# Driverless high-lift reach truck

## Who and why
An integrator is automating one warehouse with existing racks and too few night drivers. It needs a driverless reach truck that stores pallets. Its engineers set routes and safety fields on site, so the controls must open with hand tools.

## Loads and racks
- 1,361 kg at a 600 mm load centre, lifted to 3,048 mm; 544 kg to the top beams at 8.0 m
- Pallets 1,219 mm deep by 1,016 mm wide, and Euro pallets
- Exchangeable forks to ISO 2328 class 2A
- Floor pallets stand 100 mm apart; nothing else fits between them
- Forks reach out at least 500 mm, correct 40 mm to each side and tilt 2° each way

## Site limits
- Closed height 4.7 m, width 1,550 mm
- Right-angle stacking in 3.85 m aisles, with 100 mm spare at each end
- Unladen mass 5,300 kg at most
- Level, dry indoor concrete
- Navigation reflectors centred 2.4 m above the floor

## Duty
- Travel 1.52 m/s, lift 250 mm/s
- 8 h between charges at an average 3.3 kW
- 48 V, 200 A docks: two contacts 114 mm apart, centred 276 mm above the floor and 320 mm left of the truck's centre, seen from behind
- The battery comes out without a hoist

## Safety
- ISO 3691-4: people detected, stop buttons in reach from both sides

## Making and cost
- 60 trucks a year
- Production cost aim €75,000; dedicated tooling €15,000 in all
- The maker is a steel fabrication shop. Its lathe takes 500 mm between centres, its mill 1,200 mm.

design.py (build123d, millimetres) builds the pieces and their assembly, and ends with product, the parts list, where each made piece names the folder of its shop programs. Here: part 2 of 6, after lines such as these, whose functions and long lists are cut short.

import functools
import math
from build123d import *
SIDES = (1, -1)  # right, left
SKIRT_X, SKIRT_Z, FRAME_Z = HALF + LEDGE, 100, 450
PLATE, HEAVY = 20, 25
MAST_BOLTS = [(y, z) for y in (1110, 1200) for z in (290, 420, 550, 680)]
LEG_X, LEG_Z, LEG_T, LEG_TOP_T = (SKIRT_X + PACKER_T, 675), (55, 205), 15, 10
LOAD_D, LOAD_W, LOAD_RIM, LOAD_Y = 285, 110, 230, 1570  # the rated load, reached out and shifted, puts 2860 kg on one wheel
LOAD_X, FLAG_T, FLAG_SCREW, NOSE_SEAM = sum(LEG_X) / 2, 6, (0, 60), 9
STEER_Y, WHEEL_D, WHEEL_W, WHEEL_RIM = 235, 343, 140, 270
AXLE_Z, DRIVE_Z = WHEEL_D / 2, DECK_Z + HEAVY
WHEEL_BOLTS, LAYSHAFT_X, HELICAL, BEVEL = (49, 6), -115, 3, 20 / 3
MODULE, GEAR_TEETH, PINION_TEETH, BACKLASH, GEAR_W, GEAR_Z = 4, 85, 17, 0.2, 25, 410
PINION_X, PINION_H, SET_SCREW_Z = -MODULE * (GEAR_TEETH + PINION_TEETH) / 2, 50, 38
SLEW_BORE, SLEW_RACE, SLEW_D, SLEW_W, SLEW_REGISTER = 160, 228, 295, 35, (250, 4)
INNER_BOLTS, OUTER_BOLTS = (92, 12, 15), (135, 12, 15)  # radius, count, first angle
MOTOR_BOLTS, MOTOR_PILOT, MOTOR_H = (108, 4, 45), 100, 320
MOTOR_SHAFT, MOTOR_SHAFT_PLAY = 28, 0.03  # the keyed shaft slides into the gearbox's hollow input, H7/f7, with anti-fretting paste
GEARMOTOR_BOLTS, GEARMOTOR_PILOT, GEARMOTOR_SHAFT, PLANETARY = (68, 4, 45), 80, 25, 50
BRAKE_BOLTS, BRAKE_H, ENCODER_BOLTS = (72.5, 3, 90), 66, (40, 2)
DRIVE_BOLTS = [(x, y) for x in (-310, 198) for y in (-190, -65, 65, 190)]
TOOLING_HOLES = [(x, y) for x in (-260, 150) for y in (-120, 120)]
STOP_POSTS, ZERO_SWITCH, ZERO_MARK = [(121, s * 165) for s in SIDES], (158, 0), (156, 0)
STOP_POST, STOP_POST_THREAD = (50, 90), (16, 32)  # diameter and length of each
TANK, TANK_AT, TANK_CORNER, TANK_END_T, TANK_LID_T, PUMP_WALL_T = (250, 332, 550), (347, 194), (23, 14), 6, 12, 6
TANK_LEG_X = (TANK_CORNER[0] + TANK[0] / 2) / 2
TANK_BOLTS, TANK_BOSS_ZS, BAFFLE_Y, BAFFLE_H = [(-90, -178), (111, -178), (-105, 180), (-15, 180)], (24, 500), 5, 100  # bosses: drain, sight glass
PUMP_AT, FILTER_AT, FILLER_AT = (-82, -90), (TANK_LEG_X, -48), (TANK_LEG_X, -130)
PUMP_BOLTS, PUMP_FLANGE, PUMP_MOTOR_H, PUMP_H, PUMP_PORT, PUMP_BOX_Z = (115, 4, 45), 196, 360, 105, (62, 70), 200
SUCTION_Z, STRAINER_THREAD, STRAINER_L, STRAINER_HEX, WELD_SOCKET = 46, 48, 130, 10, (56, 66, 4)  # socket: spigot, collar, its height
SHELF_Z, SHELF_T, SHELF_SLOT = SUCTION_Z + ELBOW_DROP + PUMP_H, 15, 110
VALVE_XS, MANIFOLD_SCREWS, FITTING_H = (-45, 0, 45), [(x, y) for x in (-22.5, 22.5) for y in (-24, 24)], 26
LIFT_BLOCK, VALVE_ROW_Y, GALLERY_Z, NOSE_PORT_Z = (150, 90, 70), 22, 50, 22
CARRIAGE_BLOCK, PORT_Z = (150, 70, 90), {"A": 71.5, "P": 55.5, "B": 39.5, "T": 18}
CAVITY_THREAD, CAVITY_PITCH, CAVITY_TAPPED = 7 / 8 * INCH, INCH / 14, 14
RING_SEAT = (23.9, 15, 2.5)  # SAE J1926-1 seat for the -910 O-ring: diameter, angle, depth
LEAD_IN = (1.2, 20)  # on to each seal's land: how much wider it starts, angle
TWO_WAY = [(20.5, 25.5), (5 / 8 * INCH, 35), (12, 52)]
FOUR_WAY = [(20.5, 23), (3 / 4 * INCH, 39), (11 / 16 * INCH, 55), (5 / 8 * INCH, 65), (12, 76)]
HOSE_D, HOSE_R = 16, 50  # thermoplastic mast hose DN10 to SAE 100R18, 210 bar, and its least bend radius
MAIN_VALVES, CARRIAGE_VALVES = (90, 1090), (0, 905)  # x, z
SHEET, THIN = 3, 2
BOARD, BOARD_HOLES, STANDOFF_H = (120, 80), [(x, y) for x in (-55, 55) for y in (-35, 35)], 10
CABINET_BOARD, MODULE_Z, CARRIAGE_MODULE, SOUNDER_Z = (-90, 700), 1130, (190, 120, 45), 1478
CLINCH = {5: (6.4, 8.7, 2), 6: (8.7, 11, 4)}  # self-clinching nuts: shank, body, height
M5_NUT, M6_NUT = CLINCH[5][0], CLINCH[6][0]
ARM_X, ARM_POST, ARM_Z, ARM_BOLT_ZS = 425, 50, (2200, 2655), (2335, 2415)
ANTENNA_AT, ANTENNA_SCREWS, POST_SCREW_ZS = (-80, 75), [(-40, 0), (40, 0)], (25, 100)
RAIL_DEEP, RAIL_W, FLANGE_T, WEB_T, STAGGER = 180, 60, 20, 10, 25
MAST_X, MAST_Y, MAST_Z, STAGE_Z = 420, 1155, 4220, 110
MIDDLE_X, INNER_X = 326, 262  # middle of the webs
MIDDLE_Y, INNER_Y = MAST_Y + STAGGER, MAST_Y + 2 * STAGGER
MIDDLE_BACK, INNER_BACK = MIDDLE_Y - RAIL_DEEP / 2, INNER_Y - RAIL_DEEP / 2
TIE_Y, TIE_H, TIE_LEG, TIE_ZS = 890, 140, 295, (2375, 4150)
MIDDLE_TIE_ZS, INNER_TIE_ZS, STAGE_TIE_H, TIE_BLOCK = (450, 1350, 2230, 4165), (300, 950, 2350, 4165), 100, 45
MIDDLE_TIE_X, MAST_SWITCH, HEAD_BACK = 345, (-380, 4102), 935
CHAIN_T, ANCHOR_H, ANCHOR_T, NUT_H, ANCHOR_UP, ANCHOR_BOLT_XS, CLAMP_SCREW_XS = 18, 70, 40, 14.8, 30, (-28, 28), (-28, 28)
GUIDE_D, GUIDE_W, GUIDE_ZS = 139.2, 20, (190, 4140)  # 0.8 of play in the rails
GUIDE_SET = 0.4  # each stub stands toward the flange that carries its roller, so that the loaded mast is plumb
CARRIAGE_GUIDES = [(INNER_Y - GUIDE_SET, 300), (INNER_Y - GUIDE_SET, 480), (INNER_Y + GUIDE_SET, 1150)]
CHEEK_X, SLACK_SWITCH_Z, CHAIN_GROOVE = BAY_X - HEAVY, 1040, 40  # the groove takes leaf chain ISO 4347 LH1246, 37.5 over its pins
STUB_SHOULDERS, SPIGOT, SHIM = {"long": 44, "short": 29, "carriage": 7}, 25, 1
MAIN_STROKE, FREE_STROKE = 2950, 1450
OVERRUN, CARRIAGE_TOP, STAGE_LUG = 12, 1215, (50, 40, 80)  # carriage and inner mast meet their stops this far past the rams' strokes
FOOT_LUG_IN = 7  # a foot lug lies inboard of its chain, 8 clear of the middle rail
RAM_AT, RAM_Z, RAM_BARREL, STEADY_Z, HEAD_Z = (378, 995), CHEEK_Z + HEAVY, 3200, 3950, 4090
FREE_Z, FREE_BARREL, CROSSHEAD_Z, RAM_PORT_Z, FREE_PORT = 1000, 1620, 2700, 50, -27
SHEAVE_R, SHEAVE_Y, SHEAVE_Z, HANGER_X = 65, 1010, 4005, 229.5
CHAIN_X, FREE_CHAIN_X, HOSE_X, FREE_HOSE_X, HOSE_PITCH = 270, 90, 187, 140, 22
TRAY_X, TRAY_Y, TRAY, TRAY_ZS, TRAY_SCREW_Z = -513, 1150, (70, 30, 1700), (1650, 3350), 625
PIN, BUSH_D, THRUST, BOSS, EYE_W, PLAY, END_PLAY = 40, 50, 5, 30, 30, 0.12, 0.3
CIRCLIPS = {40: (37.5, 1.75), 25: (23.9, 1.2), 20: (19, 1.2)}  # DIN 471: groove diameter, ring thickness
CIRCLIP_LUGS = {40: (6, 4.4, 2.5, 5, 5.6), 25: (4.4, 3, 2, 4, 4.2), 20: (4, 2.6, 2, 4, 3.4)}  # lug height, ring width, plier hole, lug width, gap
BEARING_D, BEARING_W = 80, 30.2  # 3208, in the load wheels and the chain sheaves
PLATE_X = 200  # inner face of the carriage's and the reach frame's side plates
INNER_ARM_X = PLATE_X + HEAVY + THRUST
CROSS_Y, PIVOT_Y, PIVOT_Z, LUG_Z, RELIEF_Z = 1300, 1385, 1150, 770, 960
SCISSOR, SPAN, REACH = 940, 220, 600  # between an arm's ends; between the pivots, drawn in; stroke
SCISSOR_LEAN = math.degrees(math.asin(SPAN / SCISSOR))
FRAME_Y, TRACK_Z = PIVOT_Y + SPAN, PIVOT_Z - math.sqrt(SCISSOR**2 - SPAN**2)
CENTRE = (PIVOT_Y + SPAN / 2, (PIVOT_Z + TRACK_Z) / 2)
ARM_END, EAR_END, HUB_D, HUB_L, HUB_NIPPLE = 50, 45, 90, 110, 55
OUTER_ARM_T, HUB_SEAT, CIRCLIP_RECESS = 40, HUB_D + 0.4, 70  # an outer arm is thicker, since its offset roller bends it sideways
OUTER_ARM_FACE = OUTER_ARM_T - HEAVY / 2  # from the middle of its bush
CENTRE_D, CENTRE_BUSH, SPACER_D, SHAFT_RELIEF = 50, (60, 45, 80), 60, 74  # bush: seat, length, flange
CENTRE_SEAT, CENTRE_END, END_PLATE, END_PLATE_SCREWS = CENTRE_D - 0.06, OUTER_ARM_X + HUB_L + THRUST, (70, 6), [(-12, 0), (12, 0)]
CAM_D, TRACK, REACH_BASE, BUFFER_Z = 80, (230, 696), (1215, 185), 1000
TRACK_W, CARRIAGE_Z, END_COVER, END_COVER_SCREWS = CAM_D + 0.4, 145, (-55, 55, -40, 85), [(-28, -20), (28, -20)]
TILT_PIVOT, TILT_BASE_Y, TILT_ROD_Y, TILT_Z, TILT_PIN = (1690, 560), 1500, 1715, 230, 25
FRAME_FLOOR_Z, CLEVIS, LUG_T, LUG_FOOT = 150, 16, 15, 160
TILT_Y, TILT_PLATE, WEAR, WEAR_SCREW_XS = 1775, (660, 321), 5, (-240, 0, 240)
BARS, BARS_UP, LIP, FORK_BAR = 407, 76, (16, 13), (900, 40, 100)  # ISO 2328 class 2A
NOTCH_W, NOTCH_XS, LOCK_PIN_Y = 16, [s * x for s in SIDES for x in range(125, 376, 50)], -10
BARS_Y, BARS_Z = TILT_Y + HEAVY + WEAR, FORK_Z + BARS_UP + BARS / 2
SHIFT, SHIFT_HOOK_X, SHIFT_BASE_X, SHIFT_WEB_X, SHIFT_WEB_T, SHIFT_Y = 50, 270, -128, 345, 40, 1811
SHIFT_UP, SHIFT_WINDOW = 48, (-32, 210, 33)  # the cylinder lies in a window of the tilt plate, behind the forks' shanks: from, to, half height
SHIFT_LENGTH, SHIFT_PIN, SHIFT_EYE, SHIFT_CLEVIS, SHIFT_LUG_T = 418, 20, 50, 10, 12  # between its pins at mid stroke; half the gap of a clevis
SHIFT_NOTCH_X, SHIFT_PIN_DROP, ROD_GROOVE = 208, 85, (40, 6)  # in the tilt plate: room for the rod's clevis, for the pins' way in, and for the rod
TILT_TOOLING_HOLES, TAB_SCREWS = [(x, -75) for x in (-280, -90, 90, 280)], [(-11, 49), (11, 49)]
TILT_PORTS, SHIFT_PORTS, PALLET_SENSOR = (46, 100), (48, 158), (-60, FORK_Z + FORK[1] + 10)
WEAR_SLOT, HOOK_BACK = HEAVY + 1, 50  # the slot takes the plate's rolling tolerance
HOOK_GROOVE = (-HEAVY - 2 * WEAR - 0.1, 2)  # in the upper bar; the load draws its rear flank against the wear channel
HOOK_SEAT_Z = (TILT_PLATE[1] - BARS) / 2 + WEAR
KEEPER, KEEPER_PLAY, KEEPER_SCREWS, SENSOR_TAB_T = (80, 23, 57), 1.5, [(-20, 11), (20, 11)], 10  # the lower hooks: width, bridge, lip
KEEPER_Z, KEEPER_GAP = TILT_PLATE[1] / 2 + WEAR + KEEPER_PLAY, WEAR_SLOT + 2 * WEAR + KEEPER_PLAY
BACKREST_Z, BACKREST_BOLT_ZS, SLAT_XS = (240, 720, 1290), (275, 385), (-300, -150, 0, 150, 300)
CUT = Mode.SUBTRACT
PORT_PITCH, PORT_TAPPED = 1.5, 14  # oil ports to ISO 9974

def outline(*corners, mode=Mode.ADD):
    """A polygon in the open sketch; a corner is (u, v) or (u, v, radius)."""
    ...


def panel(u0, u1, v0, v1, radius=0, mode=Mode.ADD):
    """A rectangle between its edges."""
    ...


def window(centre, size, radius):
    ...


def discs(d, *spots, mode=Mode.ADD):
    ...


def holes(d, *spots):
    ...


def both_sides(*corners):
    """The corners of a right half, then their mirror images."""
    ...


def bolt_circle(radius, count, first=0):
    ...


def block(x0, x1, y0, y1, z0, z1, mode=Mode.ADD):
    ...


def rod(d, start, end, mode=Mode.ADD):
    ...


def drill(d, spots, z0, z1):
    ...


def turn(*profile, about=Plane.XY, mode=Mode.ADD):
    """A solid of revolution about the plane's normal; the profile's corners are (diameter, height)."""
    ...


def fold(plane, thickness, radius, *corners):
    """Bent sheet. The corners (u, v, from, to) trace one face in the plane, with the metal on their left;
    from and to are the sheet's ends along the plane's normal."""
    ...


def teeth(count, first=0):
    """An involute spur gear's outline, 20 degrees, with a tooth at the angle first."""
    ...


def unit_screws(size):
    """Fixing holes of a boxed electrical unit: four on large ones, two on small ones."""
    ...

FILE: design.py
def make_antenna_plate():
    with BuildPart() as plate:
        with BuildSketch(Plane.YZ):
            panel(-150, ARM_POST - 5, 5, 125, 6)
            holes(6.6, *[(ARM_POST / 2, z) for z in POST_SCREW_ZS])
            holes(M5_NUT, *[(ANTENNA_AT[0] + y, ANTENNA_AT[1] + z) for y, z in ANTENNA_SCREWS])
        extrude(amount=SHEET)
    return plate.part


# ======== Drive, steering and hydraulic supply

def make_drive_plate():
    """It stays in the truck: the motors lift off it, and gearbox, gear and slewing ring drop out below once the ring's screws are out."""
    with BuildPart() as plate:
        with BuildSketch():
            panel(-330, 216, -215, 215, 20)
            holes(MOTOR_PILOT, (0, 0))
            holes(GEARMOTOR_PILOT, (PINION_X, 0))
            holes(13.5, *DRIVE_BOLTS)
            holes(17.5, *STOP_POSTS)
            holes(11, *bolt_circle(*OUTER_BOLTS))
            holes(10, *bolt_circle(*MOTOR_BOLTS))
            holes(8, *[(PINION_X + x, y) for x, y in bolt_circle(*GEARMOTOR_BOLTS)])
            holes(18, ZERO_SWITCH)
            holes(6.6, *TOOLING_HOLES)
        extrude(amount=HEAVY)
        drill(SLEW_REGISTER[0], [(0, 0)], 0, SLEW_REGISTER[1])  # centres the slewing ring under the motor's seat
    return plate.part


def make_steering_gear():
    with BuildPart() as gear:
        with BuildSketch():
            teeth(GEAR_TEETH)
            holes(11, *bolt_circle(*INNER_BOLTS))
        extrude(amount=GEAR_W)
        turn((0, 0), (SLEW_BORE + 2, 0), (SLEW_BORE, 1), (SLEW_BORE, GEAR_W), (0, GEAR_W), mode=CUT)
        drill(8, [ZERO_MARK], GEAR_W - 15, GEAR_W)  # for the screw whose head the zero switch sees
    return gear.part


def make_steering_pinion():
    with BuildPart() as pinion:
        with BuildSketch():
            teeth(PINION_TEETH)
        extrude(amount=GEAR_W)
        turn((0, GEAR_W), (50, GEAR_W), (50, PINION_H - 1), (48, PINION_H), (0, PINION_H))
        with BuildSketch():
            Circle(GEARMOTOR_SHAFT / 2)
            panel(0, GEARMOTOR_SHAFT / 2 + 3.3, -4, 4)  # keyway to DIN 6885
        extrude(amount=PINION_H, mode=CUT)
        rod(6, (0, 0, SET_SCREW_Z), (30, 0, SET_SCREW_Z), CUT)
    return pinion.part


def make_stop_post():  # holds the gearbox against the steering motor's peak torque
    (d, length), (screw, deep) = STOP_POST, STOP_POST_THREAD
    with BuildPart() as post:
        turn((0, -length), (d - 2, -length), (d, 1 - length), (d, -1), (d - 2, 0), (0, 0))
        drill(screw, [(0, 0)], -deep, 0)
    return post.part


def tank_wall(thickness, *corners):
    fold(Plane.XY, thickness, thickness, *[(u, v, 0, TANK[2]) for u, v in corners])


def make_tank_wall():
    x, y = TANK[0] / 2, TANK[1] / 2
    with BuildPart() as wall:
        tank_wall(SHEET, (x, y), (-x, y), (-x, TANK_CORNER[1] + PUMP_WALL_T))
    return wall.part


def make_tank_port_wall():  # with the drain and the sight glass, behind the right door
    x, y = TANK[0] / 2, TANK[1] / 2
    with BuildPart() as wall:
        tank_wall(SHEET, (TANK_CORNER[0], -y), (x, -y), (x, y - SHEET))
        for z in TANK_BOSS_ZS:
            rod(24, (TANK_LEG_X, -y, z), (TANK_LEG_X, 0, z), CUT)
    return wall.part


def make_tank_pump_wall():  # the inside corner, which carries the pump shelf and the strainer
    x, y = TANK_CORNER
    with BuildPart() as wall:
        tank_wall(PUMP_WALL_T, (-TANK[0] / 2, y), (x, y), (x, SHEET - TANK[1] / 2))
        rod(WELD_SOCKET[0] + 0.4, (PUMP_AT[0], y, SUCTION_Z), (PUMP_AT[0], y + PUMP_WALL_T, SUCTION_Z), CUT)
    return wall.part


def make_pump_shelf():  # its slot is open toward the door
    x, y, half, slot = TANK_CORNER[0] - PUMP_AT[0], TANK_CORNER[1] - PUMP_AT[1], PUMP_FLANGE / 2, SHELF_SLOT / 2
    with BuildPart() as shelf:
        with BuildSketch():
            outline((-half, -half, 8), (-slot, -half, 8), (-slot, 74, 45), (slot, 74, 45), (slot, -half, 8), (x, -half, 8), (x, y, 15), (-half, y, 8))
            holes(10, *bolt_circle(*PUMP_BOLTS))
        extrude(amount=-SHELF_T)
    return shelf.part


def make_tank_baffle():  # a weir between return and suction; its cut corners let the tank drain
    x = TANK_LEG_X - TANK_CORNER[0] - PUMP_WALL_T - 1
    with BuildPart() as baffle:
        with BuildSketch(Plane.XZ):
            outline(*both_sides((x - 20, 0), (x, 20), (x, BAFFLE_H)))
        extrude(amount=SHEET)
    return baffle.part


def make_tank_floor():
    x, y = TANK[0] / 2 + SHEET, TANK[1] / 2
    with BuildPart() as floor:
        with BuildSketch():
            outline((-x, -y - 22, 6), (x, -y - 22, 10), (x, y + SHEET, 6), (0, y + SHEET, 6), (0, y + 25, 6), (-x, y + 25, 6))
            holes(9, *TANK_BOLTS)
        extrude(amount=TANK_END_T)
    return floor.part


def make_tank_lid():  # welded oil-tight; filter and breather seal its two ports
    x, y, (u, v) = TANK[0] / 2 + SHEET, TANK[1] / 2 + SHEET, (c - SHEET for c in TANK_CORNER)
    with BuildPart() as lid:
        with BuildSketch():
            outline(*[(*corner, 6) for corner in ((u, -y), (x, -y), (x, y), (-x, y), (-x, v), (u, v))])
            holes(22, FILTER_AT, FILLER_AT)
        extrude(amount=TANK_LID_T)
    return lid.part


def make_tank_boss():
    with BuildPart() as boss:
        turn((22, 0), (40, 0), (40, 11), (38, 12), (22, 12))
    return boss.part


def cavity_cones(steps):
    """The O-ring's seat, then the lead-in of each land; each is its upper and its lower (diameter, height)."""
    (mouth, lean, deep), (wider, angle) = RING_SEAT, LEAD_IN
    cones = [((mouth, 0), (mouth - 2 * deep * math.tan(math.radians(lean)), -deep))]
    for (d, depth), (land, _) in zip(steps, steps[1:-1]):
        top = -depth - 0.3 * (d - land - wider)
        cones.append(((land + wider, top), (land, top - wider / 2 / math.tan(math.radians(angle)))))
    return cones


def cavity(steps, at):
    """A cartridge's stepped bore under the point at."""
    (mouth, (throat, z)), *lead_ins = cavity_cones(steps)
    profile = [(0, 0), mouth, (throat, z), (CAVITY_THREAD, z - (throat - CAVITY_THREAD) / 2), (CAVITY_THREAD, -CAVITY_TAPPED), (steps[0][0], -CAVITY_TAPPED)]
    for (d, depth), (smaller, _), lead_in in zip(steps, [*steps[1:], (0, 0)], [*lead_ins, None, None]):
        profile += [(d, -depth), *(lead_in or [(smaller, -depth - 0.3 * (d - smaller))])]
    turn(*profile, about=Plane(at), mode=CUT)


def manifold(size, steps, cavities, ports):
    """Each port is its thread, its drilling, its mouth and the drilling's end."""
    with BuildPart() as body:
        Box(*size, align=(Align.CENTER, Align.CENTER, Align.MIN))
        drill(8, MANIFOLD_SCREWS, 0, 18)
        for x, y in cavities:
            cavity(steps, (x, y, size[2]))
        for thread, d, mouth, end in ports:
            rod(d, mouth, end, CUT)
            rod(thread, mouth, Vector(mouth) + (Vector(end) - mouth).normalized() * PORT_TAPPED, CUT)
    return body.part


LIFT_CAVITIES = [(x, s * VALVE_ROW_Y) for s in SIDES for x in VALVE_XS]
LIFT_PORTS = {**{name + end: (thread, 10, (s * LIFT_BLOCK[0] / 2, row * VALVE_ROW_Y, GALLERY_Z), (0, row * VALVE_ROW_Y, GALLERY_Z))
                 for name, row in zip("PT", SIDES) for end, s, thread in (("", 1, 22), (" plug", -1, 14))},
              **{f"{name}{k}": (18, 10, (x, s * LIFT_BLOCK[1] / 2, NOSE_PORT_Z), (x, s * VALVE_ROW_Y * (k == 2), NOSE_PORT_Z))
                 for k, x in enumerate(VALVE_XS, 1) for name, s in zip("AB", SIDES)},
              "M1": (18, 8, (-LIFT_BLOCK[0] / 2, 0, NOSE_PORT_Z), (VALVE_XS[0], 0, NOSE_PORT_Z))}  # for the main rams' pressure sensor
CARRIAGE_CAVITIES = [(x, 0) for x in VALVE_XS]
CARRIAGE_PORTS = {**{name + end: (thread, 8, (s * side * CARRIAGE_BLOCK[0] / 2, 0, PORT_Z[name]), (0, 0, PORT_Z[name]))
                     for name, side in zip("PT", SIDES) for end, s, thread in (("", 1, 18), (" plug", -1, 14))},
                  **{f"{name}{k}": (14, 8, (x, s * CARRIAGE_BLOCK[1] / 2, PORT_Z[name]), (x, 0, PORT_Z[name]))
                     for k, x in enumerate(VALVE_XS, 1) for name, s in zip("AB", SIDES)}}


def make_lift_valve_block():
    """Three sections: main lift, carriage supply, free lift. Each has a poppet from the pressure gallery; the lifts have
    a lowering valve to the tank gallery, and the carriage's return a check valve."""
    return manifold(LIFT_BLOCK, TWO_WAY, LIFT_CAVITIES, LIFT_PORTS.values())


def make_carriage_valve_block():  # reach, tilt and side shift, across a pressure and a tank gallery
    return manifold(CARRIAGE_BLOCK, FOUR_WAY, CARRIAGE_CAVITIES, CARRIAGE_PORTS.values())


# ======== Mast

def make_right_outer_rail():
    """A channel; its origin lies at the foot, on the back of the web."""
    with BuildPart() as rail:
        with BuildSketch():
            panel(-RAIL_W, 0, -RAIL_DEEP / 2, RAIL_DEEP / 2)
            panel(-RAIL_W, -FLANGE_T, FLANGE_T - RAIL_DEEP / 2, RAIL_DEEP / 2 - FLANGE_T, mode=CUT)
        extrude(amount=MAST_Z - SKIRT_Z)
        with BuildSketch(Plane.YZ):
            discs(20, *[(y - MAST_Y, z - SKIRT_Z) for y, z in MAST_BOLTS])
            discs(SPIGOT, (STAGGER - GUIDE_SET, GUIDE_ZS[1] - SKIRT_Z))
        extrude(amount=-FLANGE_T, mode=CUT)
    return rail.part


def make_left_outer_rail():
    with BuildPart() as rail:
        mirror(make_right_outer_rail(), Plane.YZ)
    return rail.part


def stage_rail(*stubs):
    """A rolled mast I-section, with holes for its roller stubs."""
    y = RAIL_DEEP / 2
    with BuildPart() as rail:
        with BuildSketch():
            outline(*both_sides((RAIL_W / 2, -y), (RAIL_W / 2, FLANGE_T - y), (WEB_T / 2, FLANGE_T - y, 4),
                                (WEB_T / 2, y - FLANGE_T, 4), (RAIL_W / 2, y - FLANGE_T), (RAIL_W / 2, y)))
        extrude(amount=MAST_Z - STAGE_Z)
        with BuildSketch(Plane.YZ):
            discs(SPIGOT, *[(v - GUIDE_SET, z - STAGE_Z) for v, z in stubs])
        extrude(amount=WEB_T / 2, both=True, mode=CUT)
    return rail.part


def make_middle_rail():
    return stage_rail((-STAGGER, GUIDE_ZS[0]), (STAGGER, GUIDE_ZS[1]))


def make_inner_rail():
    return stage_rail((-STAGGER, GUIDE_ZS[0]))


def make_top_tie():
    with BuildPart() as tie:
        with BuildSketch(Plane.XZ):
            Rectangle(2 * (MAST_X + PLATE), TIE_H)
            holes(18, (MAST_SWITCH[0], MAST_SWITCH[1] - TIE_ZS[1]))
        extrude(amount=-PLATE)
    return tie.part


def make_anchor_tie():
    with BuildPart() as tie:
        with BuildSketch(Plane.XZ):
            Rectangle(2 * (MAST_X + PLATE), TIE_H)
            holes(8, *[(s * ARM_X, z - TIE_ZS[0]) for s in SIDES for z in ARM_BOLT_ZS])
            holes(13.5, *[(s * CHAIN_X + x, ANCHOR_UP) for s in SIDES for x in ANCHOR_BOLT_XS])
            holes(6, *[(s * HOSE_X + x, -30) for s in SIDES for x in CLAMP_SCREW_XS])
        extrude(amount=-PLATE)
    return tie.part


def make_tie_leg():
    with BuildPart() as leg:
        Box(PLATE, TIE_LEG, TIE_H, align=(Align.CENTER, Align.MIN, Align.CENTER))
    return leg.part


def make_ram_steady():  # holds a main ram at its gland
    with BuildPart() as steady:
        block(-PLATE / 2, PLATE / 2, -25, 125, -25, 25)
        rod(11, (-PLATE, 0, 0), (PLATE, 0, 0), CUT)
    return steady.part


def make_anchor_block():
    with BuildPart() as anchor:
        Box(90, 60, ANCHOR_T, align=(Align.CENTER, Align.MIN, Align.CENTER))
        drill(17.5, [(0, SHEAVE_Y - SHEAVE_R - TIE_Y - PLATE)], -ANCHOR_T / 2, ANCHOR_T / 2)
        for x in ANCHOR_BOLT_XS:
            rod(12, (x, 0, 0), (x, 24, 0), CUT)
    return anchor.part


def make_middle_tie():
    with BuildPart() as tie:
        Box(2 * MIDDLE_TIE_X, PLATE, STAGE_TIE_H)
    return tie.part


def make_tie_block():  # holds a middle tie back from the chains
    with BuildPart() as spacer:
        Box(TIE_BLOCK, TIE_BLOCK, STAGE_TIE_H)
    return spacer.part


def make_head_plate():
    with BuildPart() as plate:
        with BuildSketch():
            outline(*both_sides((MAST_X - 5, HEAD_BACK, 15), (MAST_X - 5, 1058), (354, 1058, 5), (354, MIDDLE_BACK)))
            panel(-290, 290, MIDDLE_BACK - 35, MIDDLE_BACK + 30, 15, CUT)
            holes(17.5, *[(s * RAM_AT[0], RAM_AT[1]) for s in SIDES])
        extrude(amount=HEAVY)
    return plate.part


def make_sheave_hanger():
    with BuildPart() as hanger:
        with BuildSketch(Plane.YZ):
            outline((-60, HEAD_Z - SHEAVE_Z), (-60, -55, 30), (45, -55, 30), (45, HEAD_Z - SHEAVE_Z))
            holes(BUSH_D + 0.4, (0, 0))
        extrude(amount=HEAVY / 2, both=True)
    return hanger.part


def make_inner_tie():
    with BuildPart() as tie:
        with BuildSketch(Plane.XZ):
            Rectangle(2 * INNER_X + RAIL_W - 20, STAGE_TIE_H)
            holes(6, *[(s * FREE_HOSE_X + x, -20) for s in SIDES for x in CLAMP_SCREW_XS])
        extrude(amount=PLATE)
    return tie.part


def make_chain_lug():
    with BuildPart() as lug:
        block(-25, 25, 0, 55, 0, HEAVY)
        drill(17.5, [(0, CROSS_Y - INNER_Y - SHEAVE_R)], 0, HEAVY)
    return lug.part


def make_foot_lug():
    with BuildPart() as lug:
        block(FOOT_LUG_IN - 25, FOOT_LUG_IN + 25, 0, 45, -HEAVY / 2, HEAVY / 2)
        drill(17.5, [(0, INNER_BACK - PLATE - SHEAVE_Y - SHEAVE_R)], -HEAVY / 2, HEAVY / 2)
    return lug.part


def make_carriage_stop():  # on the top inner tie, over a carriage side; it keeps the rollers in their rails when the chains are slack
    with BuildPart() as plate:
        with BuildSketch(Plane.YZ):
            outline((0, 0), (125, 0), (125, 35, 10), (30, 75, 20), (0, 75))
        extrude(amount=HEAVY / 2, both=True)
    return plate.part


def make_stage_stop():  # under the head plate; it keeps the inner mast from being drawn out of the middle one
    drop, front = HEAD_Z - INNER_TIE_ZS[1] - STAGE_LUG[2] / 2 - MAIN_STROKE - OVERRUN, INNER_BACK - PLATE - 8 - SHEAVE_Y
    with BuildPart() as plate:
        with BuildSketch(Plane.YZ):
            outline((-40, 0), (30, -drop, 10), (front, -drop), (front, 40 - drop, 20), (35, 0))
        extrude(amount=HEAVY / 2, both=True)
    return plate.part


def make_stage_lug():  # behind the second inner tie; it meets the stage stop
    with BuildPart() as lug:
        Box(*STAGE_LUG, align=(Align.CENTER, Align.MAX, Align.CENTER))
    return lug.part


def make_ram_shelf():
    with BuildPart() as shelf:
        with BuildSketch():
            outline(*both_sides((55, INNER_BACK - INNER_Y), (55, 52, 15)))
            holes(13.5, (0, 0))
        extrude(amount=-HEAVY)
    return shelf.part


def make_shelf_gusset():
    with BuildPart() as gusset:
        with BuildSketch(Plane.YZ):
            outline((0, 0), (0, INNER_TIE_ZS[0] - FREE_Z), (25, INNER_TIE_ZS[0] - FREE_Z), (130, -40), (130, 0))
        extrude(amount=LUG_T / 2, both=True)
    return gusset.part


def make_ram_collar():  # steadies the free-lift ram and anchors its chains
    with BuildPart() as collar:
        with BuildSketch():
            outline(*both_sides((115, INNER_BACK - INNER_Y), (115, -40, 10), (60, -25, 15), (60, 62, 40)))
            holes(91, (0, 0))
            holes(17.5, *[(s * FREE_CHAIN_X, -SHEAVE_R) for s in SIDES])
        extrude(amount=-HEAVY)
    return collar.part


def make_cable_tray():
    x, h = TRAY[0] / 2, TRAY[2] / 2 - 1
    with BuildPart() as tray:
        fold(Plane.XY, THIN, THIN, *both_sides((x, -TRAY[1], -h, h), (x, 0, -h, h)))
        with BuildSketch(Plane.XZ):
            with GridLocations(0, 50, 1, 27):
                SlotOverall(40, 14)
            discs(6.6, (0, -TRAY_SCREW_Z), (0, TRAY_SCREW_Z))
        extrude(amount=THIN, mode=CUT)
    return tray.part


def make_clamp_packer():
    with BuildPart() as packer:
        with BuildSketch():
            Rectangle(72, 30)
            holes(6.6, *[(x, 0) for x in CLAMP_SCREW_XS])
        extrude(amount=10)
    return packer.part


def make_tray_bracket():
    with BuildPart() as bracket:
        with BuildSketch(Plane.XZ):
            panel(-TRAY[0] / 2, -MAST_X - TRAY_X, -20, 20)
            holes(6, (0, 0))
        extrude(amount=-10)
    return bracket.part


def roller_stub(shoulder):
    """Welded to a web at z = 0; the roller is pressed on, and a thrust plug into its end."""
    end = shoulder + GUIDE_W
    with BuildPart() as stub:
        turn((0, -8), (SPIGOT - 1.2, -8), (SPIGOT - 0.2, -7.5), (SPIGOT - 0.2, 0), (60, 0), (60, shoulder),
             (PIN + 0.02, shoulder), (PIN + 0.02, end - 1), (PIN - 1, end), (0, end))
        drill(16, [(0, 0)], end - 14, end)
    return stub.part


def make_long_stub():
    return roller_stub(STUB_SHOULDERS["long"])


def make_short_stub():
    return roller_stub(STUB_SHOULDERS["short"])


def make_carriage_stub():
    return roller_stub(STUB_SHOULDERS["carriage"])

def make_thrust_plug():
    head = THRUST - SHIM - END_PLAY
    with BuildPart() as plug:
        turn((0, -11), (15, -11), (16.04, -10), (16.04, 0), (BUSH_D, 0), (BUSH_D, head - 1), (BUSH_D - 2, head), (0, head))
    return plug.part


def grooved_end(d, at, size=PIN):
    """The profile of a shaft's end from its circlip groove on."""
    floor, ring = CIRCLIPS[size]
    return [(d, at), (floor, at), (floor, at + ring + 0.1), (d, at + ring + 0.1), (d, at + 5), (d - 2, at + 6), (0, at + 6)]


def flipped(profile):
    return [(d, -z) for d, z in reversed(profile)]


def make_sheave_axle():  # chain sheave on one end, hose sheave on the other
    chain, hose = CHAIN_X - HANGER_X - BEARING_W / 2, HANGER_X - HOSE_X - HOSE_PITCH - 0.2
    with BuildPart() as axle:
        turn(*flipped([(BUSH_D, hose), (PIN - 0.05, hose), *grooved_end(PIN - 0.05, hose + 2 * HOSE_PITCH + 0.4)]),
             (BUSH_D, chain), (PIN + 0.01, chain), *grooved_end(PIN + 0.01, chain + BEARING_W))
    return axle.part


def make_crosshead():
    seat = FREE_CHAIN_X - BEARING_W / 2
    end = [(BUSH_D + 0.08, seat - 1), (BUSH_D - 1, seat), (PIN + 0.01, seat), (PIN + 0.01, seat + BEARING_W),
           (PIN - 0.05, seat + BEARING_W + 1), *grooved_end(PIN - 0.05, FREE_HOSE_X + HOSE_PITCH + 0.2)]
    with BuildPart() as shaft:
        turn(*flipped(end), *end)
    return shaft.part


def make_chain_sheave():
    half, tread, flank, face = BEARING_W / 2, 2 * SHEAVE_R - CHAIN_T, CHAIN_GROOVE / 2, CHAIN_GROOVE / 2 + 5
    with BuildPart() as sheave:
        turn((70, -face), (138, -face), (140, 1 - face), (140, -flank), (tread, -flank), (tread, flank), (140, flank), (140, face - 1), (138, face),
             (BEARING_D + 2, face), (BEARING_D, face - 1), (BEARING_D, half + 2.65), (83.5, half + 2.65), (83.5, half),  # groove to DIN 472
             (BEARING_D, half), (BEARING_D, -half), (70, -half))
    return sheave.part


def make_hose_sheave():
    floor, half = 2 * SHEAVE_R - HOSE_D - 1, (HOSE_D + 1) / 2
    grooves = [c for z in (-HOSE_PITCH / 2, HOSE_PITCH / 2) for c in ((140, z - half), (floor, z - half), (floor, z + half), (140, z + half))]
    with BuildPart() as sheave:
        turn((PIN + 0.2, -HOSE_PITCH), (140, -HOSE_PITCH), *grooves, (140, HOSE_PITCH), (PIN + 2.2, HOSE_PITCH), (PIN + 0.2, HOSE_PITCH - 1))
    return sheave.part


def spacer(length, shaft=PIN, d=BUSH_D):
    with BuildPart() as tube:
        turn((shaft + 1, 0), (d, 0), (d, length), (shaft + 1, length))
    return tube.part


def make_sheave_spacer():
    return spacer(FREE_HOSE_X - HOSE_PITCH - 0.2 - FREE_CHAIN_X - BEARING_W / 2)


def make_wheel_spacer():
    return spacer((LEG_X[1] - LEG_X[0] - 2 * LEG_T - LOAD_W) / 2 - 0.2)


def make_shaft_spacer():
    return spacer(INNER_ARM_X - PLATE_X + BOSS - 0.3, CENTRE_D, SPACER_D)


def make_middle_spacer():  # on the centre shaft, between the reach cylinders' eyes
    return spacer(2 * (PLATE_X - BOSS - EYE_W - END_PLAY), CENTRE_D, SPACER_D)


def pin(size, grip, seat):
    """A headed pin with a circlip groove; the first seat mm are pressed into their plate."""
    with BuildPart() as part:
        turn((0, -5), (size + 8, -5), (size + 10, -4), (size + 10, 0), (size + 0.04, 0), (size + 0.04, seat - 1), (size - PLAY, seat),
             *grooved_end(size - PLAY, grip + END_PLAY, size))
    return part.part


def make_load_axle():
    d, length = PIN - 0.02, LEG_X[1] - LEG_X[0]
    with BuildPart() as axle:
        turn((0, -FLAG_T), (d - 4, -FLAG_T), (d, 2 - FLAG_T), (d, length - 2), (d - 2, length), (0, length))
    return axle.part


def make_axle_flag():
    with BuildPart() as flag:
        with BuildSketch():
            outline(*both_sides((34, -32, 28), (14, FLAG_SCREW[1] + 14, 12)))
            holes(PIN + 0.2, (0, 0))
            holes(9, FLAG_SCREW)
        extrude(amount=-FLAG_T)
    return flag.part


def make_short_pin():
    return pin(PIN, 2 * HEAVY + THRUST, HEAVY)


def make_long_pin():
    return pin(PIN, 2 * HEAVY + THRUST + BOSS, HEAVY + BOSS)


def make_tilt_pin():
    return pin(TILT_PIN, 2 * (CLEVIS + LUG_T), LUG_T)


def make_shift_pin():
    return pin(SHIFT_PIN, 2 * (SHIFT_CLEVIS + SHIFT_LUG_T), SHIFT_LUG_T)


def make_bush():  # a groove and a cross hole lead the grease in
    seat, face, middle = BUSH_D + 0.05, 0.5 - THRUST, HEAVY / 2
    with BuildPart() as bush:
        turn((PIN, face), (68, face), (68, 0), (seat, 0), (seat, middle - 2), (BUSH_D - 2, middle - 2), (BUSH_D - 2, middle + 2), (seat, middle + 2),
             (seat, HEAVY - 1), (BUSH_D - 1, HEAVY), (PIN + 1, HEAVY), (PIN, HEAVY - 0.5))
        rod(3, (0, 0, middle), (0, BUSH_D, middle), CUT)
    return bush.part


def make_centre_bush():  # greased from the room between a hub's two bushes
    (d, length, flange), face = CENTRE_BUSH, 0.5 - THRUST
    with BuildPart() as bush:
        turn((CENTRE_D + 1, face), (flange, face), (flange, 0), (d + 0.05, 0), (d + 0.05, length - 1), (d - 1, length),
             (CENTRE_D + 1, length), (CENTRE_D + PLAY, length - 0.5), (CENTRE_D + PLAY, face + 0.5))
    return bush.part


def grease_way(edge):
    """From a plate's upper edge down to the bush at its origin."""
    drill(5, [(0, 0)], 0, edge)
    drill(6, [(0, 0)], edge - 8, edge)


def make_pivot_boss():  # bored in line with its side plate after welding
    with BuildPart() as boss:
        turn((PIN, 0), (68, 0), (68, BOSS - 1), (66, BOSS), (PIN + 1, BOSS), (PIN, BOSS - 0.5))
    return boss.part


# ======== Carriage, scissor and forks

def track(y):
    """The upright slot in which an arm's roller runs."""
    with Locations((y, sum(TRACK) / 2)):
        SlotCenterToCenter(TRACK[1] - TRACK[0], TRACK_W, rotation=90, mode=CUT)


def make_carriage_side():
    front = PIVOT_Y + CAM_D
    with BuildPart() as side:
        with BuildSketch(Plane.YZ):
            panel(1168, front, CARRIAGE_Z, CARRIAGE_TOP, 30)
            holes(SHAFT_RELIEF, CENTRE)
            track(PIVOT_Y)
            holes(PIN, (PIVOT_Y, PIVOT_Z), REACH_BASE)
            holes(SPIGOT, *CARRIAGE_GUIDES)
        extrude(amount=HEAVY / 2, both=True)
        rod(8, (0, front, BUFFER_Z), (0, front - 20, BUFFER_Z), CUT)
    return side.part


def make_carriage_back():
    with BuildPart() as back:
        with BuildSketch(Plane.XZ):
            panel(-PLATE_X, PLATE_X, LUG_Z - 15, 1200)
            holes(9, *[(CARRIAGE_VALVES[0] + x, CARRIAGE_VALVES[1] + z) for x, z in MANIFOLD_SCREWS])
            holes(5, *[(-x, MODULE_Z + z) for x, z in unit_screws(CARRIAGE_MODULE)])
            holes(18, *[(s * FREE_CHAIN_X, SLACK_SWITCH_Z) for s in SIDES])
            holes(6, *[(x - FREE_HOSE_X, RELIEF_Z) for x in CLAMP_SCREW_XS])
            holes(8, (0, LUG_Z + 10))
        extrude(amount=-PLATE)
    return back.part


def make_carriage_tie():
    with BuildPart() as tie:
        Box(2 * PLATE_X, PLATE, 70, align=(Align.CENTER, Align.MIN, Align.MIN))
    return tie.part


def scissor_arm(centre_hole, thickness=HEAVY):
    """It hangs from its pivot; the roller's stub is welded into the lower end."""
    with BuildPart() as arm:
        with BuildSketch(Plane.YZ.offset(-HEAVY / 2)):
            outline(*both_sides((46, -SCISSOR - ARM_END, 48), (75, 300 - SCISSOR, 200), (75, -300, 200), (46, ARM_END, 48)))
            holes(BUSH_D, (0, 0))
            holes(centre_hole, (0, -SCISSOR / 2))
            holes(SPIGOT, (0, -SCISSOR))
        extrude(amount=thickness)
        grease_way(ARM_END)
    return arm.part


def make_inner_scissor_arm():
    return scissor_arm(CENTRE_SEAT)


def make_outer_scissor_arm():
    """Its outer face is recessed for the pivot pin's circlip, and tapped for the end cover of either side."""
    with BuildPart() as arm:
        add(scissor_arm(HUB_SEAT, OUTER_ARM_T))
        rod(CIRCLIP_RECESS, (HEAVY / 2, 0, 0), (OUTER_ARM_FACE, 0, 0), CUT)
        with BuildSketch(Plane.YZ.offset(OUTER_ARM_FACE)):
            with Locations(*[Location((0, -SCISSOR), s * SCISSOR_LEAN) for s in SIDES]):
                discs(6, *END_COVER_SCREWS)
        extrude(amount=-14, mode=CUT)
    return arm.part


def make_arm_end_cover():
    with BuildPart() as cover:
        with BuildSketch():
            panel(*END_COVER, 15)
            holes(6.6, *END_COVER_SCREWS)
        extrude(amount=SHEET)
    return cover.part


def make_arm_hub():  # its two bushes take the twist that the offset roller puts on an outer arm
    seat = CENTRE_BUSH[0]  # bored after welding
    with BuildPart() as hub:
        turn((seat + 1, 0), (HUB_D, 0), (HUB_D, HUB_L - 1), (HUB_D - 2, HUB_L), (seat + 1, HUB_L), (seat, HUB_L - 0.5), (seat, 0.5))
        rod(6, (0, 0, HUB_NIPPLE), (0, HUB_D, HUB_NIPPLE), CUT)
    return hub.part


def cam_stub(shoulder):
    with BuildPart() as stub:
        turn((0, -20), (SPIGOT - 1.2, -20), (SPIGOT - 0.2, -19.5), (SPIGOT - 0.2, 0), (56, 0), (56, shoulder),
             (PIN + 0.01, shoulder), *grooved_end(PIN + 0.01, shoulder + HEAVY))
    return stub.part


def make_inner_arm_stub():
    return cam_stub(THRUST)


def make_outer_arm_stub():
    return cam_stub(THRUST + BOSS)


def make_centre_shaft():  # hardened and ground shafting 50 h6, as sold: press and play come off the bores
    with BuildPart() as shaft:
        end = [(CENTRE_D, CENTRE_END - 0.6), (CENTRE_D - 1.2, CENTRE_END), (0, CENTRE_END)]
        turn(*flipped(end), *end)
        for s in SIDES:
            drill(8, END_PLATE_SCREWS, *sorted((s * (CENTRE_END - 18), s * CENTRE_END)))
    return shaft.part


def make_shaft_end_plate():
    with BuildPart() as plate:
        with BuildSketch():
            RectangleRounded(END_PLATE[0], END_PLATE[0], 30)
            holes(9, *END_PLATE_SCREWS)
        extrude(amount=END_PLATE[1])
    return plate.part


def make_reach_frame_side():
    rear, (y, z) = FRAME_Y - CAM_D, TILT_PIVOT
    with BuildPart() as side:
        with BuildSketch(Plane.YZ):
            outline((rear, 130, 20), (1720, 130, 20), (1720, z - 110, 60), (1742, z - 50, 60), (1742, z + 50, 60), (1720, z + 110, 60),
                    (1720, CARRIAGE_TOP, 30), (rear, CARRIAGE_TOP, 30))
            holes(SHAFT_RELIEF, CENTRE)
            track(FRAME_Y)
            holes(PIN, (FRAME_Y, PIVOT_Z), TILT_PIVOT)
        extrude(amount=HEAVY / 2, both=True)
    return side.part


def make_reach_frame_back():
    with BuildPart() as back:
        with BuildSketch(Plane.XZ):
            Rectangle(2 * PLATE_X, 500)
            window((0, 0), (220, 300), 40)
        extrude(amount=-PLATE)
    return back.part


def make_reach_frame_floor():
    with BuildPart() as floor:
        with BuildSketch():
            outline(*both_sides((70, TILT_BASE_Y - LUG_FOOT / 2 - 10, 10), (PLATE_X, FRAME_Y - CAM_D + 10), (PLATE_X, TILT_PIVOT[0])))
        extrude(amount=HEAVY)
    return floor.part


def make_tilt_base_lug():  # a heel, and a toe under the barrel, spread the cylinder's thrust along the weld
    foot, end = FRAME_FLOOR_Z + HEAVY - TILT_Z, LUG_FOOT / 2
    tip = foot + 8
    with BuildPart() as lug:
        with BuildSketch(Plane.YZ):
            outline((-end, foot), (end, foot), (end, tip), (24, tip + 5, 15), (24, 28, 20), (-20, 28, 24), (-end, tip))
            holes(TILT_PIN, (0, 0))
        extrude(amount=LUG_T / 2, both=True)
    return lug.part


def make_tilt_rod_lug():
    face = TILT_Y - TILT_ROD_Y
    with BuildPart() as lug:
        with BuildSketch(Plane.YZ):
            outline((-24, -28, 20), (24, -28, 20), (36, 0, 10), (face, 0), (face, 110), (-24, 24, 20))
            holes(TILT_PIN, (0, 0))
        extrude(amount=LUG_T / 2, both=True)
    return lug.part


def make_tilt_ear():  # it reaches round the side shift's hooks
    face = TILT_Y - TILT_PIVOT[0]
    with BuildPart() as ear:
        with BuildSketch(Plane.YZ):
            outline((-45, EAR_END, 40), (-45, -140, 60), (30, -310, 20), (face, -310), (face, -132), (55, -132, 12), (55, EAR_END, 40))
            holes(BUSH_D, (0, 0))
        extrude(amount=HEAVY / 2, both=True)
        grease_way(EAR_END)
    return ear.part


def make_tilt_plate():
    with BuildPart() as plate:
        with BuildSketch(Plane.XZ):
            Rectangle(*TILT_PLATE)
            holes(6.6, *TILT_TOOLING_HOLES)
            start, end, half = SHIFT_WINDOW
            with Locations((SHIFT_BASE_X, SHIFT_UP)):
                outline((start, -SHIFT_PIN_DROP, 12), (SHIFT_PIN, -SHIFT_PIN_DROP, 12), (SHIFT_PIN, -half, 12), (end, -half, 8), (end, half, 8), (start, half, 8), mode=CUT)
            panel(SHIFT_NOTCH_X, TILT_PLATE[0], SHIFT_UP - SHIFT_PIN_DROP, SHIFT_UP + half, 10, CUT)
        extrude(amount=-HEAVY)
        wide, deep = ROD_GROOVE
        block(SHIFT_BASE_X + end, SHIFT_NOTCH_X, HEAVY - deep, HEAVY, SHIFT_UP - wide / 2, SHIFT_UP + wide / 2, CUT)
        for s in SIDES:
            for x in WEAR_SCREW_XS:
                rod(5, (x, HEAVY / 2, s * TILT_PLATE[1] / 2), (x, HEAVY / 2, s * (TILT_PLATE[1] / 2 - 14)), CUT)
    return plate.part


def make_wear_channel():
    with BuildPart() as channel:
        with BuildSketch(Plane.YZ):
            panel(-HEAVY / 2 - WEAR, WEAR_SLOT - HEAVY / 2 + WEAR, -50, 0)
            panel(-HEAVY / 2, WEAR_SLOT - HEAVY / 2, -50, -WEAR, mode=CUT)
        extrude(amount=TILT_PLATE[0] / 2, both=True)
        with Locations(*[(x, 0, 0) for x in WEAR_SCREW_XS]):
            CounterSinkHole(5.5 / 2, 12.2 / 2, WEAR, 90)
    return channel.part


def make_upper_fork_bar():  # ISO 2328 class 2, notched for the forks' lock pins; in one piece with the hook that carries the load
    length, depth, height = FORK_BAR
    with BuildPart() as bar:
        with BuildSketch(Plane.YZ):
            panel(-HOOK_BACK, depth, -height, 0)
            panel(-HOOK_BACK, depth - LIP[0], -LIP[1], 0, mode=CUT)
            panel(*HOOK_GROOVE, -height, HOOK_SEAT_Z, mode=CUT)
        extrude(amount=length / 2, both=True)
        for x in NOTCH_XS:
            block(x - NOTCH_W / 2, x + NOTCH_W / 2, depth - LIP[0], depth, -LIP[1], 0, CUT)
    return bar.part


def make_lower_fork_bar():  # ISO 2328 class 2; it lies lip down in the truck
    length, depth, height = FORK_BAR
    with BuildPart() as bar:
        block(-length / 2, length / 2, 0, depth, -height, 0)
        block(-length / 2, length / 2, 0, depth - LIP[0], -LIP[1], 0, CUT)
        with BuildSketch(Plane.XZ):
            discs(10, *[(s * SHIFT_HOOK_X + x, KEEPER_Z - BARS / 2 + z) for s in SIDES for x, z in KEEPER_SCREWS])
        extrude(amount=-24, mode=CUT)
        with BuildSketch(Plane.XZ):
            discs(6, *[(-PALLET_SENSOR[0] - x, BARS_Z - BARS / 2 - PALLET_SENSOR[1] - z) for x, z in TAB_SCREWS])
        extrude(amount=-14, mode=CUT)
    return bar.part


def make_sensor_tab():
    with BuildPart() as tab:
        block(-20, 20, -SENSOR_TAB_T, 0, -20, 58)
        rod(18, (0, -SENSOR_TAB_T, 0), (0, 0, 0), CUT)
        for x, z in TAB_SCREWS:
            rod(6.6, (x, -SENSOR_TAB_T, z), (x, 0, z), CUT)
    return tab.part


def shift_upright(width, *bores):
    with BuildPart() as upright:
        with BuildSketch(Plane.YZ):
            panel(0, FORK_BAR[1], FORK_BAR[2] - BARS / 2, BARS / 2 - FORK_BAR[2])
            for d, y, z in bores:
                holes(d, (y, z))
        extrude(amount=width / 2, both=True)
    return upright.part


def make_shift_end():
    return shift_upright(HEAVY, *[(12, FORK_BAR[1] / 2, z - BARS_Z) for z in BACKREST_BOLT_ZS])


def make_shift_web():
    return shift_upright(SHIFT_WEB_T)


def shift_lug(*corners):
    """One cheek of a clevis, about its pin; both cheeks are reamed in line after welding."""
    with BuildPart() as lug:
        with BuildSketch():
            outline(*corners)
            holes(SHIFT_PIN, (0, 0))
        extrude(amount=SHIFT_LUG_T / 2, both=True)
    return lug.part


def make_shift_base_lug():  # its shoulder bears on the end of the tilt plate's window
    r, end, face = SHIFT_EYE / 2, SHIFT_WINDOW[0], TILT_Y + HEAVY - SHIFT_Y
    return shift_lug((r - 2, -r, 20), (r - 2, r, 20), (end, r, 30), (end - 60, face + 12), (end - 60, face), (end, face), (end, -r))


def make_shift_rod_lug():
    r, web, back = SHIFT_EYE / 2, SHIFT_WEB_X - SHIFT_WEB_T / 2 - SHIFT_BASE_X - SHIFT_LENGTH, BARS_Y - SHIFT_Y
    return shift_lug((2 - r, r, 20), (2 - r, -r, 20), (web + 30, -r, 10), (web + 30, back), (web, back), (web, r))


def make_shift_hook():  # screwed on last; it keeps the lower bar from swinging out
    width, bridge, lip = KEEPER
    with BuildPart() as hook:
        block(-width / 2, width / 2, -HOOK_BACK, 0, -lip, bridge)
        block(-width / 2, width / 2, -KEEPER_GAP, 0, -lip, 0, CUT)
        for x, z in KEEPER_SCREWS:
            rod(11, (x, -HOOK_BACK, z), (x, 0, z), CUT)
    return hook.part


def make_backrest_post():
    with BuildPart() as post:
        with BuildSketch(Plane.YZ):
            panel(0, 80, 0, BACKREST_Z[2] - BACKREST_Z[0])
            holes(13.5, *[(FORK_BAR[1] / 2, z - BACKREST_Z[0]) for z in BACKREST_BOLT_ZS])
        extrude(amount=5, both=True)
    return post.part


def make_backrest_rail():
    with BuildPart() as rail:
        Box(FORK_BAR[0], 50, 10)
    return rail.part


def make_backrest_slat():
    with BuildPart() as slat:
        Box(8, 30, BACKREST_Z[2] - BACKREST_Z[1] - 20)
    return slat.part


# ======== Bought parts

CAP_HEADS = {3: (5.5, 2.5), 4: (7, 3), 5: (8.5, 4), 6: (10, 5), 8: (13, 6), 10: (16, 8), 12: (18, 10), 16: (24, 14), 20: (30, 17)}
BUTTON_HEADS = {4: (7.6, 2.2, 2.5), 5: (9.5, 2.75, 3), 6: (10.5, 3.3, 4), 8: (14, 4.4, 5)}


def hexagon(across, z0, z1, mode=Mode.ADD):
    with BuildSketch(Plane.XY.offset(z0)) as section:
        RegularPolygon(across / 2, 6, major_radius=False)
    extrude(section.sketch, z1 - z0, mode=mode)


@functools.cache
def make_cap_screw(d, length):  # ISO 4762
    head, key = CAP_HEADS[d]
    with BuildPart() as screw:
        turn((0, -length), (d - 1, -length), (d, 0.5 - length), (d, 0), (head, 0), (head, 0.9 * d), (head - 0.2 * d, d), (0, d))
        hexagon(key, 0.45 * d, d, CUT)
    return screw.part


@functools.cache
def make_button_screw(d, length):  # ISO 7380
    head, high, key = BUTTON_HEADS[d]
    with BuildPart() as screw:
        turn((0, -length), (d - 1, -length), (d, 0.5 - length), (d, 0), (head, 0), (head, 0.15 * high), (0.8 * head, 0.65 * high), (0.45 * head, high), (0, high))
        hexagon(key, 0.3 * high, high, CUT)
    return screw.part


def make_countersunk_screw():  # ISO 10642 M5 x 16
    with BuildPart() as screw:
        turn((0, -16), (5, -16), (5, -3.1), (11.2, 0), (0, 0))
        hexagon(3, -2, 0, CUT)
    return screw.part


def make_set_screw():  # ISO 4026 M6 x 10
    with BuildPart() as screw:
        turn((0, -10), (4.8, -10), (6, -9.4), (6, 0), (0, 0))
        hexagon(3, -3.5, 0, CUT)
    return screw.part


def make_nut(d, across, height):
    with BuildPart() as nut:
        hexagon(across, 0, height)
        Hole(d / 2)
    return nut.part


def make_ring_nut():
    with BuildPart() as nut:
        turn((22, 0), (29, 0), (29, 6), (22, 6))
        drill(3, bolt_circle(15, 8), 0, 6)
    return nut.part


def make_clinch_nut(d):
    shank, body, height = CLINCH[d]
    with BuildPart() as nut:
        turn((d, -0.9), (shank, -0.9), (shank, 0), (body, 0), (body, height), (d, height))
    return nut.part


# Grease nipple DIN 71412 A M6
GREASE_NIPPLE_D = 6  # thread, major diameter
GREASE_NIPPLE_DEEP = 5.5  # length of the thread
GREASE_NIPPLE_AF = 7  # hexagon, across flats
GREASE_NIPPLE_BODY = 3  # height of the hexagon
GREASE_NIPPLE_ANGLE = 0  # the head's lean from the thread's axis
GREASE_NIPPLE_Z = 3  # height at which the head's axis leaves the thread's
GREASE_NIPPLE_OUT = 0  # along the head's axis to its foot
GREASE_NIPPLE_HEAD = 6.5  # diameter of the head's bead, which the coupler grips


def make_grease_nipple_nipple():
    lean = math.radians(GREASE_NIPPLE_ANGLE)
    along = (math.sin(lean), 0, math.cos(lean))
    with BuildPart() as nipple:
        Cylinder(GREASE_NIPPLE_D / 2, GREASE_NIPPLE_DEEP, align=(Align.CENTER, Align.CENTER, Align.MAX))
        chamfer(nipple.edges().group_by(Axis.Z)[0], 0.6)
        with BuildSketch():
            RegularPolygon(GREASE_NIPPLE_AF / 2, 6, major_radius=False, rotation=30)  # a flat faces +x
        extrude(amount=GREASE_NIPPLE_BODY)
        with BuildSketch(Plane(origin=(0, 0, GREASE_NIPPLE_Z), x_dir=(along[2], 0, -along[0]), z_dir=(0, -1, 0))):  # half the head
            f = GREASE_NIPPLE_OUT
            Polygon((0, 0), (3, 0), (3, f), (2.45, f + 1.4), (2.45, f + 2.8), (GREASE_NIPPLE_HEAD / 2, f + 3.8), (GREASE_NIPPLE_HEAD / 2, f + 4.9), (1.6, f + 7.5), (0, f + 7.5), align=None)
        revolve(axis=Axis((0, 0, GREASE_NIPPLE_Z), along))
        with Locations(Plane(origin=(0, 0, GREASE_NIPPLE_Z), x_dir=(along[2], 0, -along[0]), z_dir=along).offset(GREASE_NIPPLE_OUT + 7.5)):
            Cylinder(1, 1, mode=Mode.SUBTRACT)
            with Locations((0, 0, -0.9)):
                Sphere(0.9)  # the ball that closes it
        with Locations((0, 0, -GREASE_NIPPLE_DEEP)):
            Cylinder(1.25, GREASE_NIPPLE_DEEP + GREASE_NIPPLE_Z, align=(Align.CENTER, Align.CENTER, Align.MIN), mode=Mode.SUBTRACT)
    return nipple.part


def make_standoff():
    with BuildPart() as standoff:
        rod(6.49, (0, 0, 0), (0, 0, STANDOFF_H))
        chamfer(standoff.edges().filter_by(GeomType.CIRCLE), 0.44)
        with BuildSketch():
            RegularPolygon(5.5 / 2, 6, major_radius=False, rotation=30)
        extrude(amount=STANDOFF_H, mode=Mode.INTERSECT)
        drill(3, [(0, 0)], STANDOFF_H - 6, STANDOFF_H)
        turn((0, -6), (2.4, -6), (3, -5.7), (3, -0.75), (2.35, -0.75), (2.35, 0), (0, 0))
    return standoff.part


def make_key():  # DIN 6885 A 8 x 7 x 32
    with BuildPart() as key:
        with BuildSketch():
            SlotOverall(32, 8)
        extrude(amount=7)
        chamfer(key.faces().filter_by(Axis.Z).edges(), 0.3)
    return key.part


def make_thrust_shim():  # DIN 988; stacked under the thrust plug until the stage has its side play
    with BuildPart() as shim:
        turn((17, 0), (24, 0), (24, SHIM), (17, SHIM))
    return shim.part


@functools.cache
def make_circlip(size):  # DIN 471
    (groove, thick), (lug, width, hole, wide, gap) = CIRCLIPS[size], CIRCLIP_LUGS[size]
    inner, across = groove / 2, gap / 2 + wide / 2
    with BuildPart() as ring:
        with BuildSketch() as flat:
            with Locations((0, 0.2 * width)):
                Circle(inner + 0.8 * width)
            with Locations((-across, -0.6 * inner), (across, -0.6 * inner)):
                Rectangle(wide, inner + lug, align=(Align.CENTER, Align.MAX))
            Circle(inner + lug, mode=Mode.INTERSECT)
            Circle(inner, mode=CUT)
            Rectangle(gap, inner + 2 * lug, align=(Align.CENTER, Align.MAX), mode=CUT)
            fillet(flat.vertices(), 0.15 * width)
            holes(hole, *[(s * across, -math.sqrt((inner + lug - hole) ** 2 - across**2)) for s in SIDES])
        extrude(amount=thick)
    return ring.part


def make_bore_circlip():  # DIN 472 80 x 2.5
    outer, lug, width, hole, gap = 83.5 / 2, 8.5, 7, 3, 10
    reach, across = outer - lug + hole, gap / 2 + hole
    angle = math.asin(across / reach)
    with BuildPart() as ring:
        with BuildSketch() as flat:
            Circle(outer + width)
            with Locations((0, -0.2 * width)):
                Circle(outer - 0.8 * width, mode=CUT)
            with Locations(Rot(0, 0, math.degrees(angle))), Locations((-gap / 4, -outer)):
                Rectangle(2 * hole + gap / 2, 2 * lug)
            mirror(about=Plane.YZ)
            Circle(outer, mode=Mode.INTERSECT)
            Rectangle(gap, 2 * outer, align=(Align.CENTER, Align.MAX), mode=CUT)
            fillet(flat.vertices(), 0.2 * width)
            holes(hole, *[(s * across, -reach * math.cos(angle)) for s in SIDES])
        extrude(amount=2.5)
    return ring.part


def make_inner_ring(race, width):
    """A bearing's inner ring on a 40 mm shaft; the rolling elements are the ridge round it."""
    with BuildPart() as ring:
        turn((PIN + 2, 0), (race - 2, 0), (race - 2, width / 2 - 5), (race + 8, width / 2), (race - 2, width / 2 + 5), (race - 2, width),
             (PIN + 2, width), (PIN, width - 1), (PIN, 1))
    return ring.part


def make_outer_ring(race, d, width, inset=0):
    with BuildPart() as ring:
        turn((race, inset), (d - 2, inset), (d, inset + 1), (d, width - inset - 1), (d - 2, width - inset), (race, width - inset),
             (race, width / 2 + 4.03), (race + 8.06, width / 2), (race, width / 2 - 4.03))
    return ring.part


def make_tyre(d, rim, width):
    with BuildPart() as tyre:
        turn((rim, -width / 2), (d, 2 - width / 2, 8), (d, width / 2 - 2, 8), (rim, width / 2))
    return tyre.part


def make_load_wheel():
    half, seat, bore = LOAD_W / 2, LOAD_W / 2 - BEARING_W, BEARING_D - 0.03
    side = [(70, seat), (bore, seat), (bore, half), (115, half), (125, 15), (195, 15), (205, half), (LOAD_RIM, half)]
    with BuildPart() as wheel:
        turn(*side, *flipped(side))
    return wheel.part


def make_drive_wheel():
    half = WHEEL_W / 2
    with BuildPart() as wheel:
        turn((60, 0), (235, 0), (245, -half), (WHEEL_RIM, -half), (WHEEL_RIM, half), (245, half), (235, PLATE), (60, PLATE))
        drill(13.5, bolt_circle(*WHEEL_BOLTS), 0, PLATE)
    return wheel.part


def make_gearbox_case():
    """Its origin is where the steering axis crosses the axle."""
    head, neck = 350 - AXLE_Z, GEAR_Z - AXLE_Z
    with BuildPart() as case:
        with BuildSketch(Plane.XY.offset(head)):
            with Locations((LAYSHAFT_X / 2 + 5, 0)):
                SlotCenterToCenter(-LAYSHAFT_X - 10, 216)
        extrude(amount=54)
        turn((0, neck - 8), (210, neck - 8), (210, neck), (SLEW_BORE - 0.06, neck), (SLEW_BORE - 0.06, neck + 39), (SLEW_BORE - 2, neck + 40), (0, neck + 40))
        turn((0, -165), (200, -165), (230, -150), (230, -78), (120, -78), (110, -24), (0, -24), about=Plane.YZ)
        block(-148, -80, -50, 50, 60, head)
        drill(178, [(LAYSHAFT_X, 0)], head + 8, head + 34)  # oil rooms of the helical and the bevel stage
        drill(64, [(0, 0)], head + 8, head + 34)
        rod(208, (-140, 0, 0), (-86, 0, 0), CUT)
        drill(40.06, [(0, 0)], head + 30, neck + 40)  # bearing bores
        drill(35.06, [(LAYSHAFT_X, 0)], 90, head + 46)
        rod(60.06, (-155, 0, 0), (0, 0, 0), CUT)
        drill(10, bolt_circle(*INNER_BOLTS), neck - 21, neck)
    return case.part


def make_gearbox_input():
    head = 350 - AXLE_Z
    with BuildPart() as shaft:
        turn((0, head + 8.1), (57.2, head + 8.1), (57.2, head + 33.9), (40, head + 33.9), (40, head + 115), (0, head + 115))
        with BuildSketch(Plane.XY.offset(head + 65)):
            Circle(MOTOR_SHAFT / 2)
            panel(0, MOTOR_SHAFT / 2 + 3.3, -4, 4)  # keyway to DIN 6885
        extrude(amount=50, mode=CUT)
        turn((0, head + 114), (MOTOR_SHAFT, head + 114), (MOTOR_SHAFT + 2, head + 115), (0, head + 115), mode=CUT)
    return shaft.part


def make_gearbox_layshaft():
    head = 350 - AXLE_Z
    with BuildPart() as shaft:
        turn((0, 70), (20.6, 70), (29.6, 100), (29.6, 104), (35, 104), (35, head + 8.1), (172.2, head + 8.1), (172.2, head + 33.9), (35, head + 33.9),
             (35, head + 45), (0, head + 45))
    return shaft.part


def make_gearbox_output():
    with BuildPart() as shaft:
        turn((0, -154.9), (60, -154.9), (60, -98), (140, -98), (140, -104.5), (200, -100), (200, -86.1), (60, -86.1), (60, -22), (125, -22), (125, 0),
             (59.95, 0), (59.95, 11), (58, 12), (0, 12))
        drill(12, bolt_circle(*WHEEL_BOLTS), -22, 0)
    return shaft.part


def make_slewing_outer_ring():
    mid, spigot, top = SLEW_W / 2, SLEW_REGISTER[0] - 0.05, SLEW_W + SLEW_REGISTER[1] - 0.5
    with BuildPart() as ring:
        turn((SLEW_RACE + 1, 1), (SLEW_D, 1), (SLEW_D, SLEW_W), (spigot, SLEW_W), (spigot, top - 0.5), (spigot - 1, top), (SLEW_RACE + 1, top),
             (SLEW_RACE + 1, mid + 8), (SLEW_RACE + 17, mid), (SLEW_RACE + 1, mid - 8))
        drill(10, bolt_circle(*OUTER_BOLTS), 0, SLEW_W)
    return ring.part


def make_slewing_inner_ring():
    mid = SLEW_W / 2
    with BuildPart() as ring:
        turn((SLEW_BORE, 0), (SLEW_RACE - 1, 0), (SLEW_RACE - 1, mid - 8.96), (SLEW_RACE + 16.92, mid), (SLEW_RACE - 1, mid + 8.96),
             (SLEW_RACE - 1, SLEW_W - 1), (SLEW_BORE, SLEW_W - 1))
        with Locations(*[(x, y, SLEW_W - 1) for x, y in bolt_circle(*INNER_BOLTS)]):
            CounterBoreHole(11 / 2, 17.5 / 2, 11)
    return ring.part


def make_traction_stator():
    with BuildPart() as stator:
        turn((30.06, -5), (MOTOR_PILOT - 2, -5), (MOTOR_PILOT - 0.05, -4), (MOTOR_PILOT - 0.05, 0), (240, 0), (240, 15), (190, 15), (190, MOTOR_H - 8),
             (174, MOTOR_H), (30.06, MOTOR_H), (30.06, MOTOR_H - 25), (170, MOTOR_H - 25), (170, 260), (116, 260), (116, 60), (170, 60), (170, 25), (30.06, 25))
        block(-45, 45, -125, -90, 215, 285)  # terminal box
        drill(11, bolt_circle(*MOTOR_BOLTS), 0, 15)
        drill(8, bolt_circle(*BRAKE_BOLTS), MOTOR_H - 18, MOTOR_H)
    return stator.part


def keyseat(d, z):
    with BuildSketch(Plane.YZ.offset(d / 2 - 4)) as seat:
        with Locations((0, z)):
            SlotOverall(32, 8, rotation=90)
    extrude(seat.sketch, 5, mode=CUT)
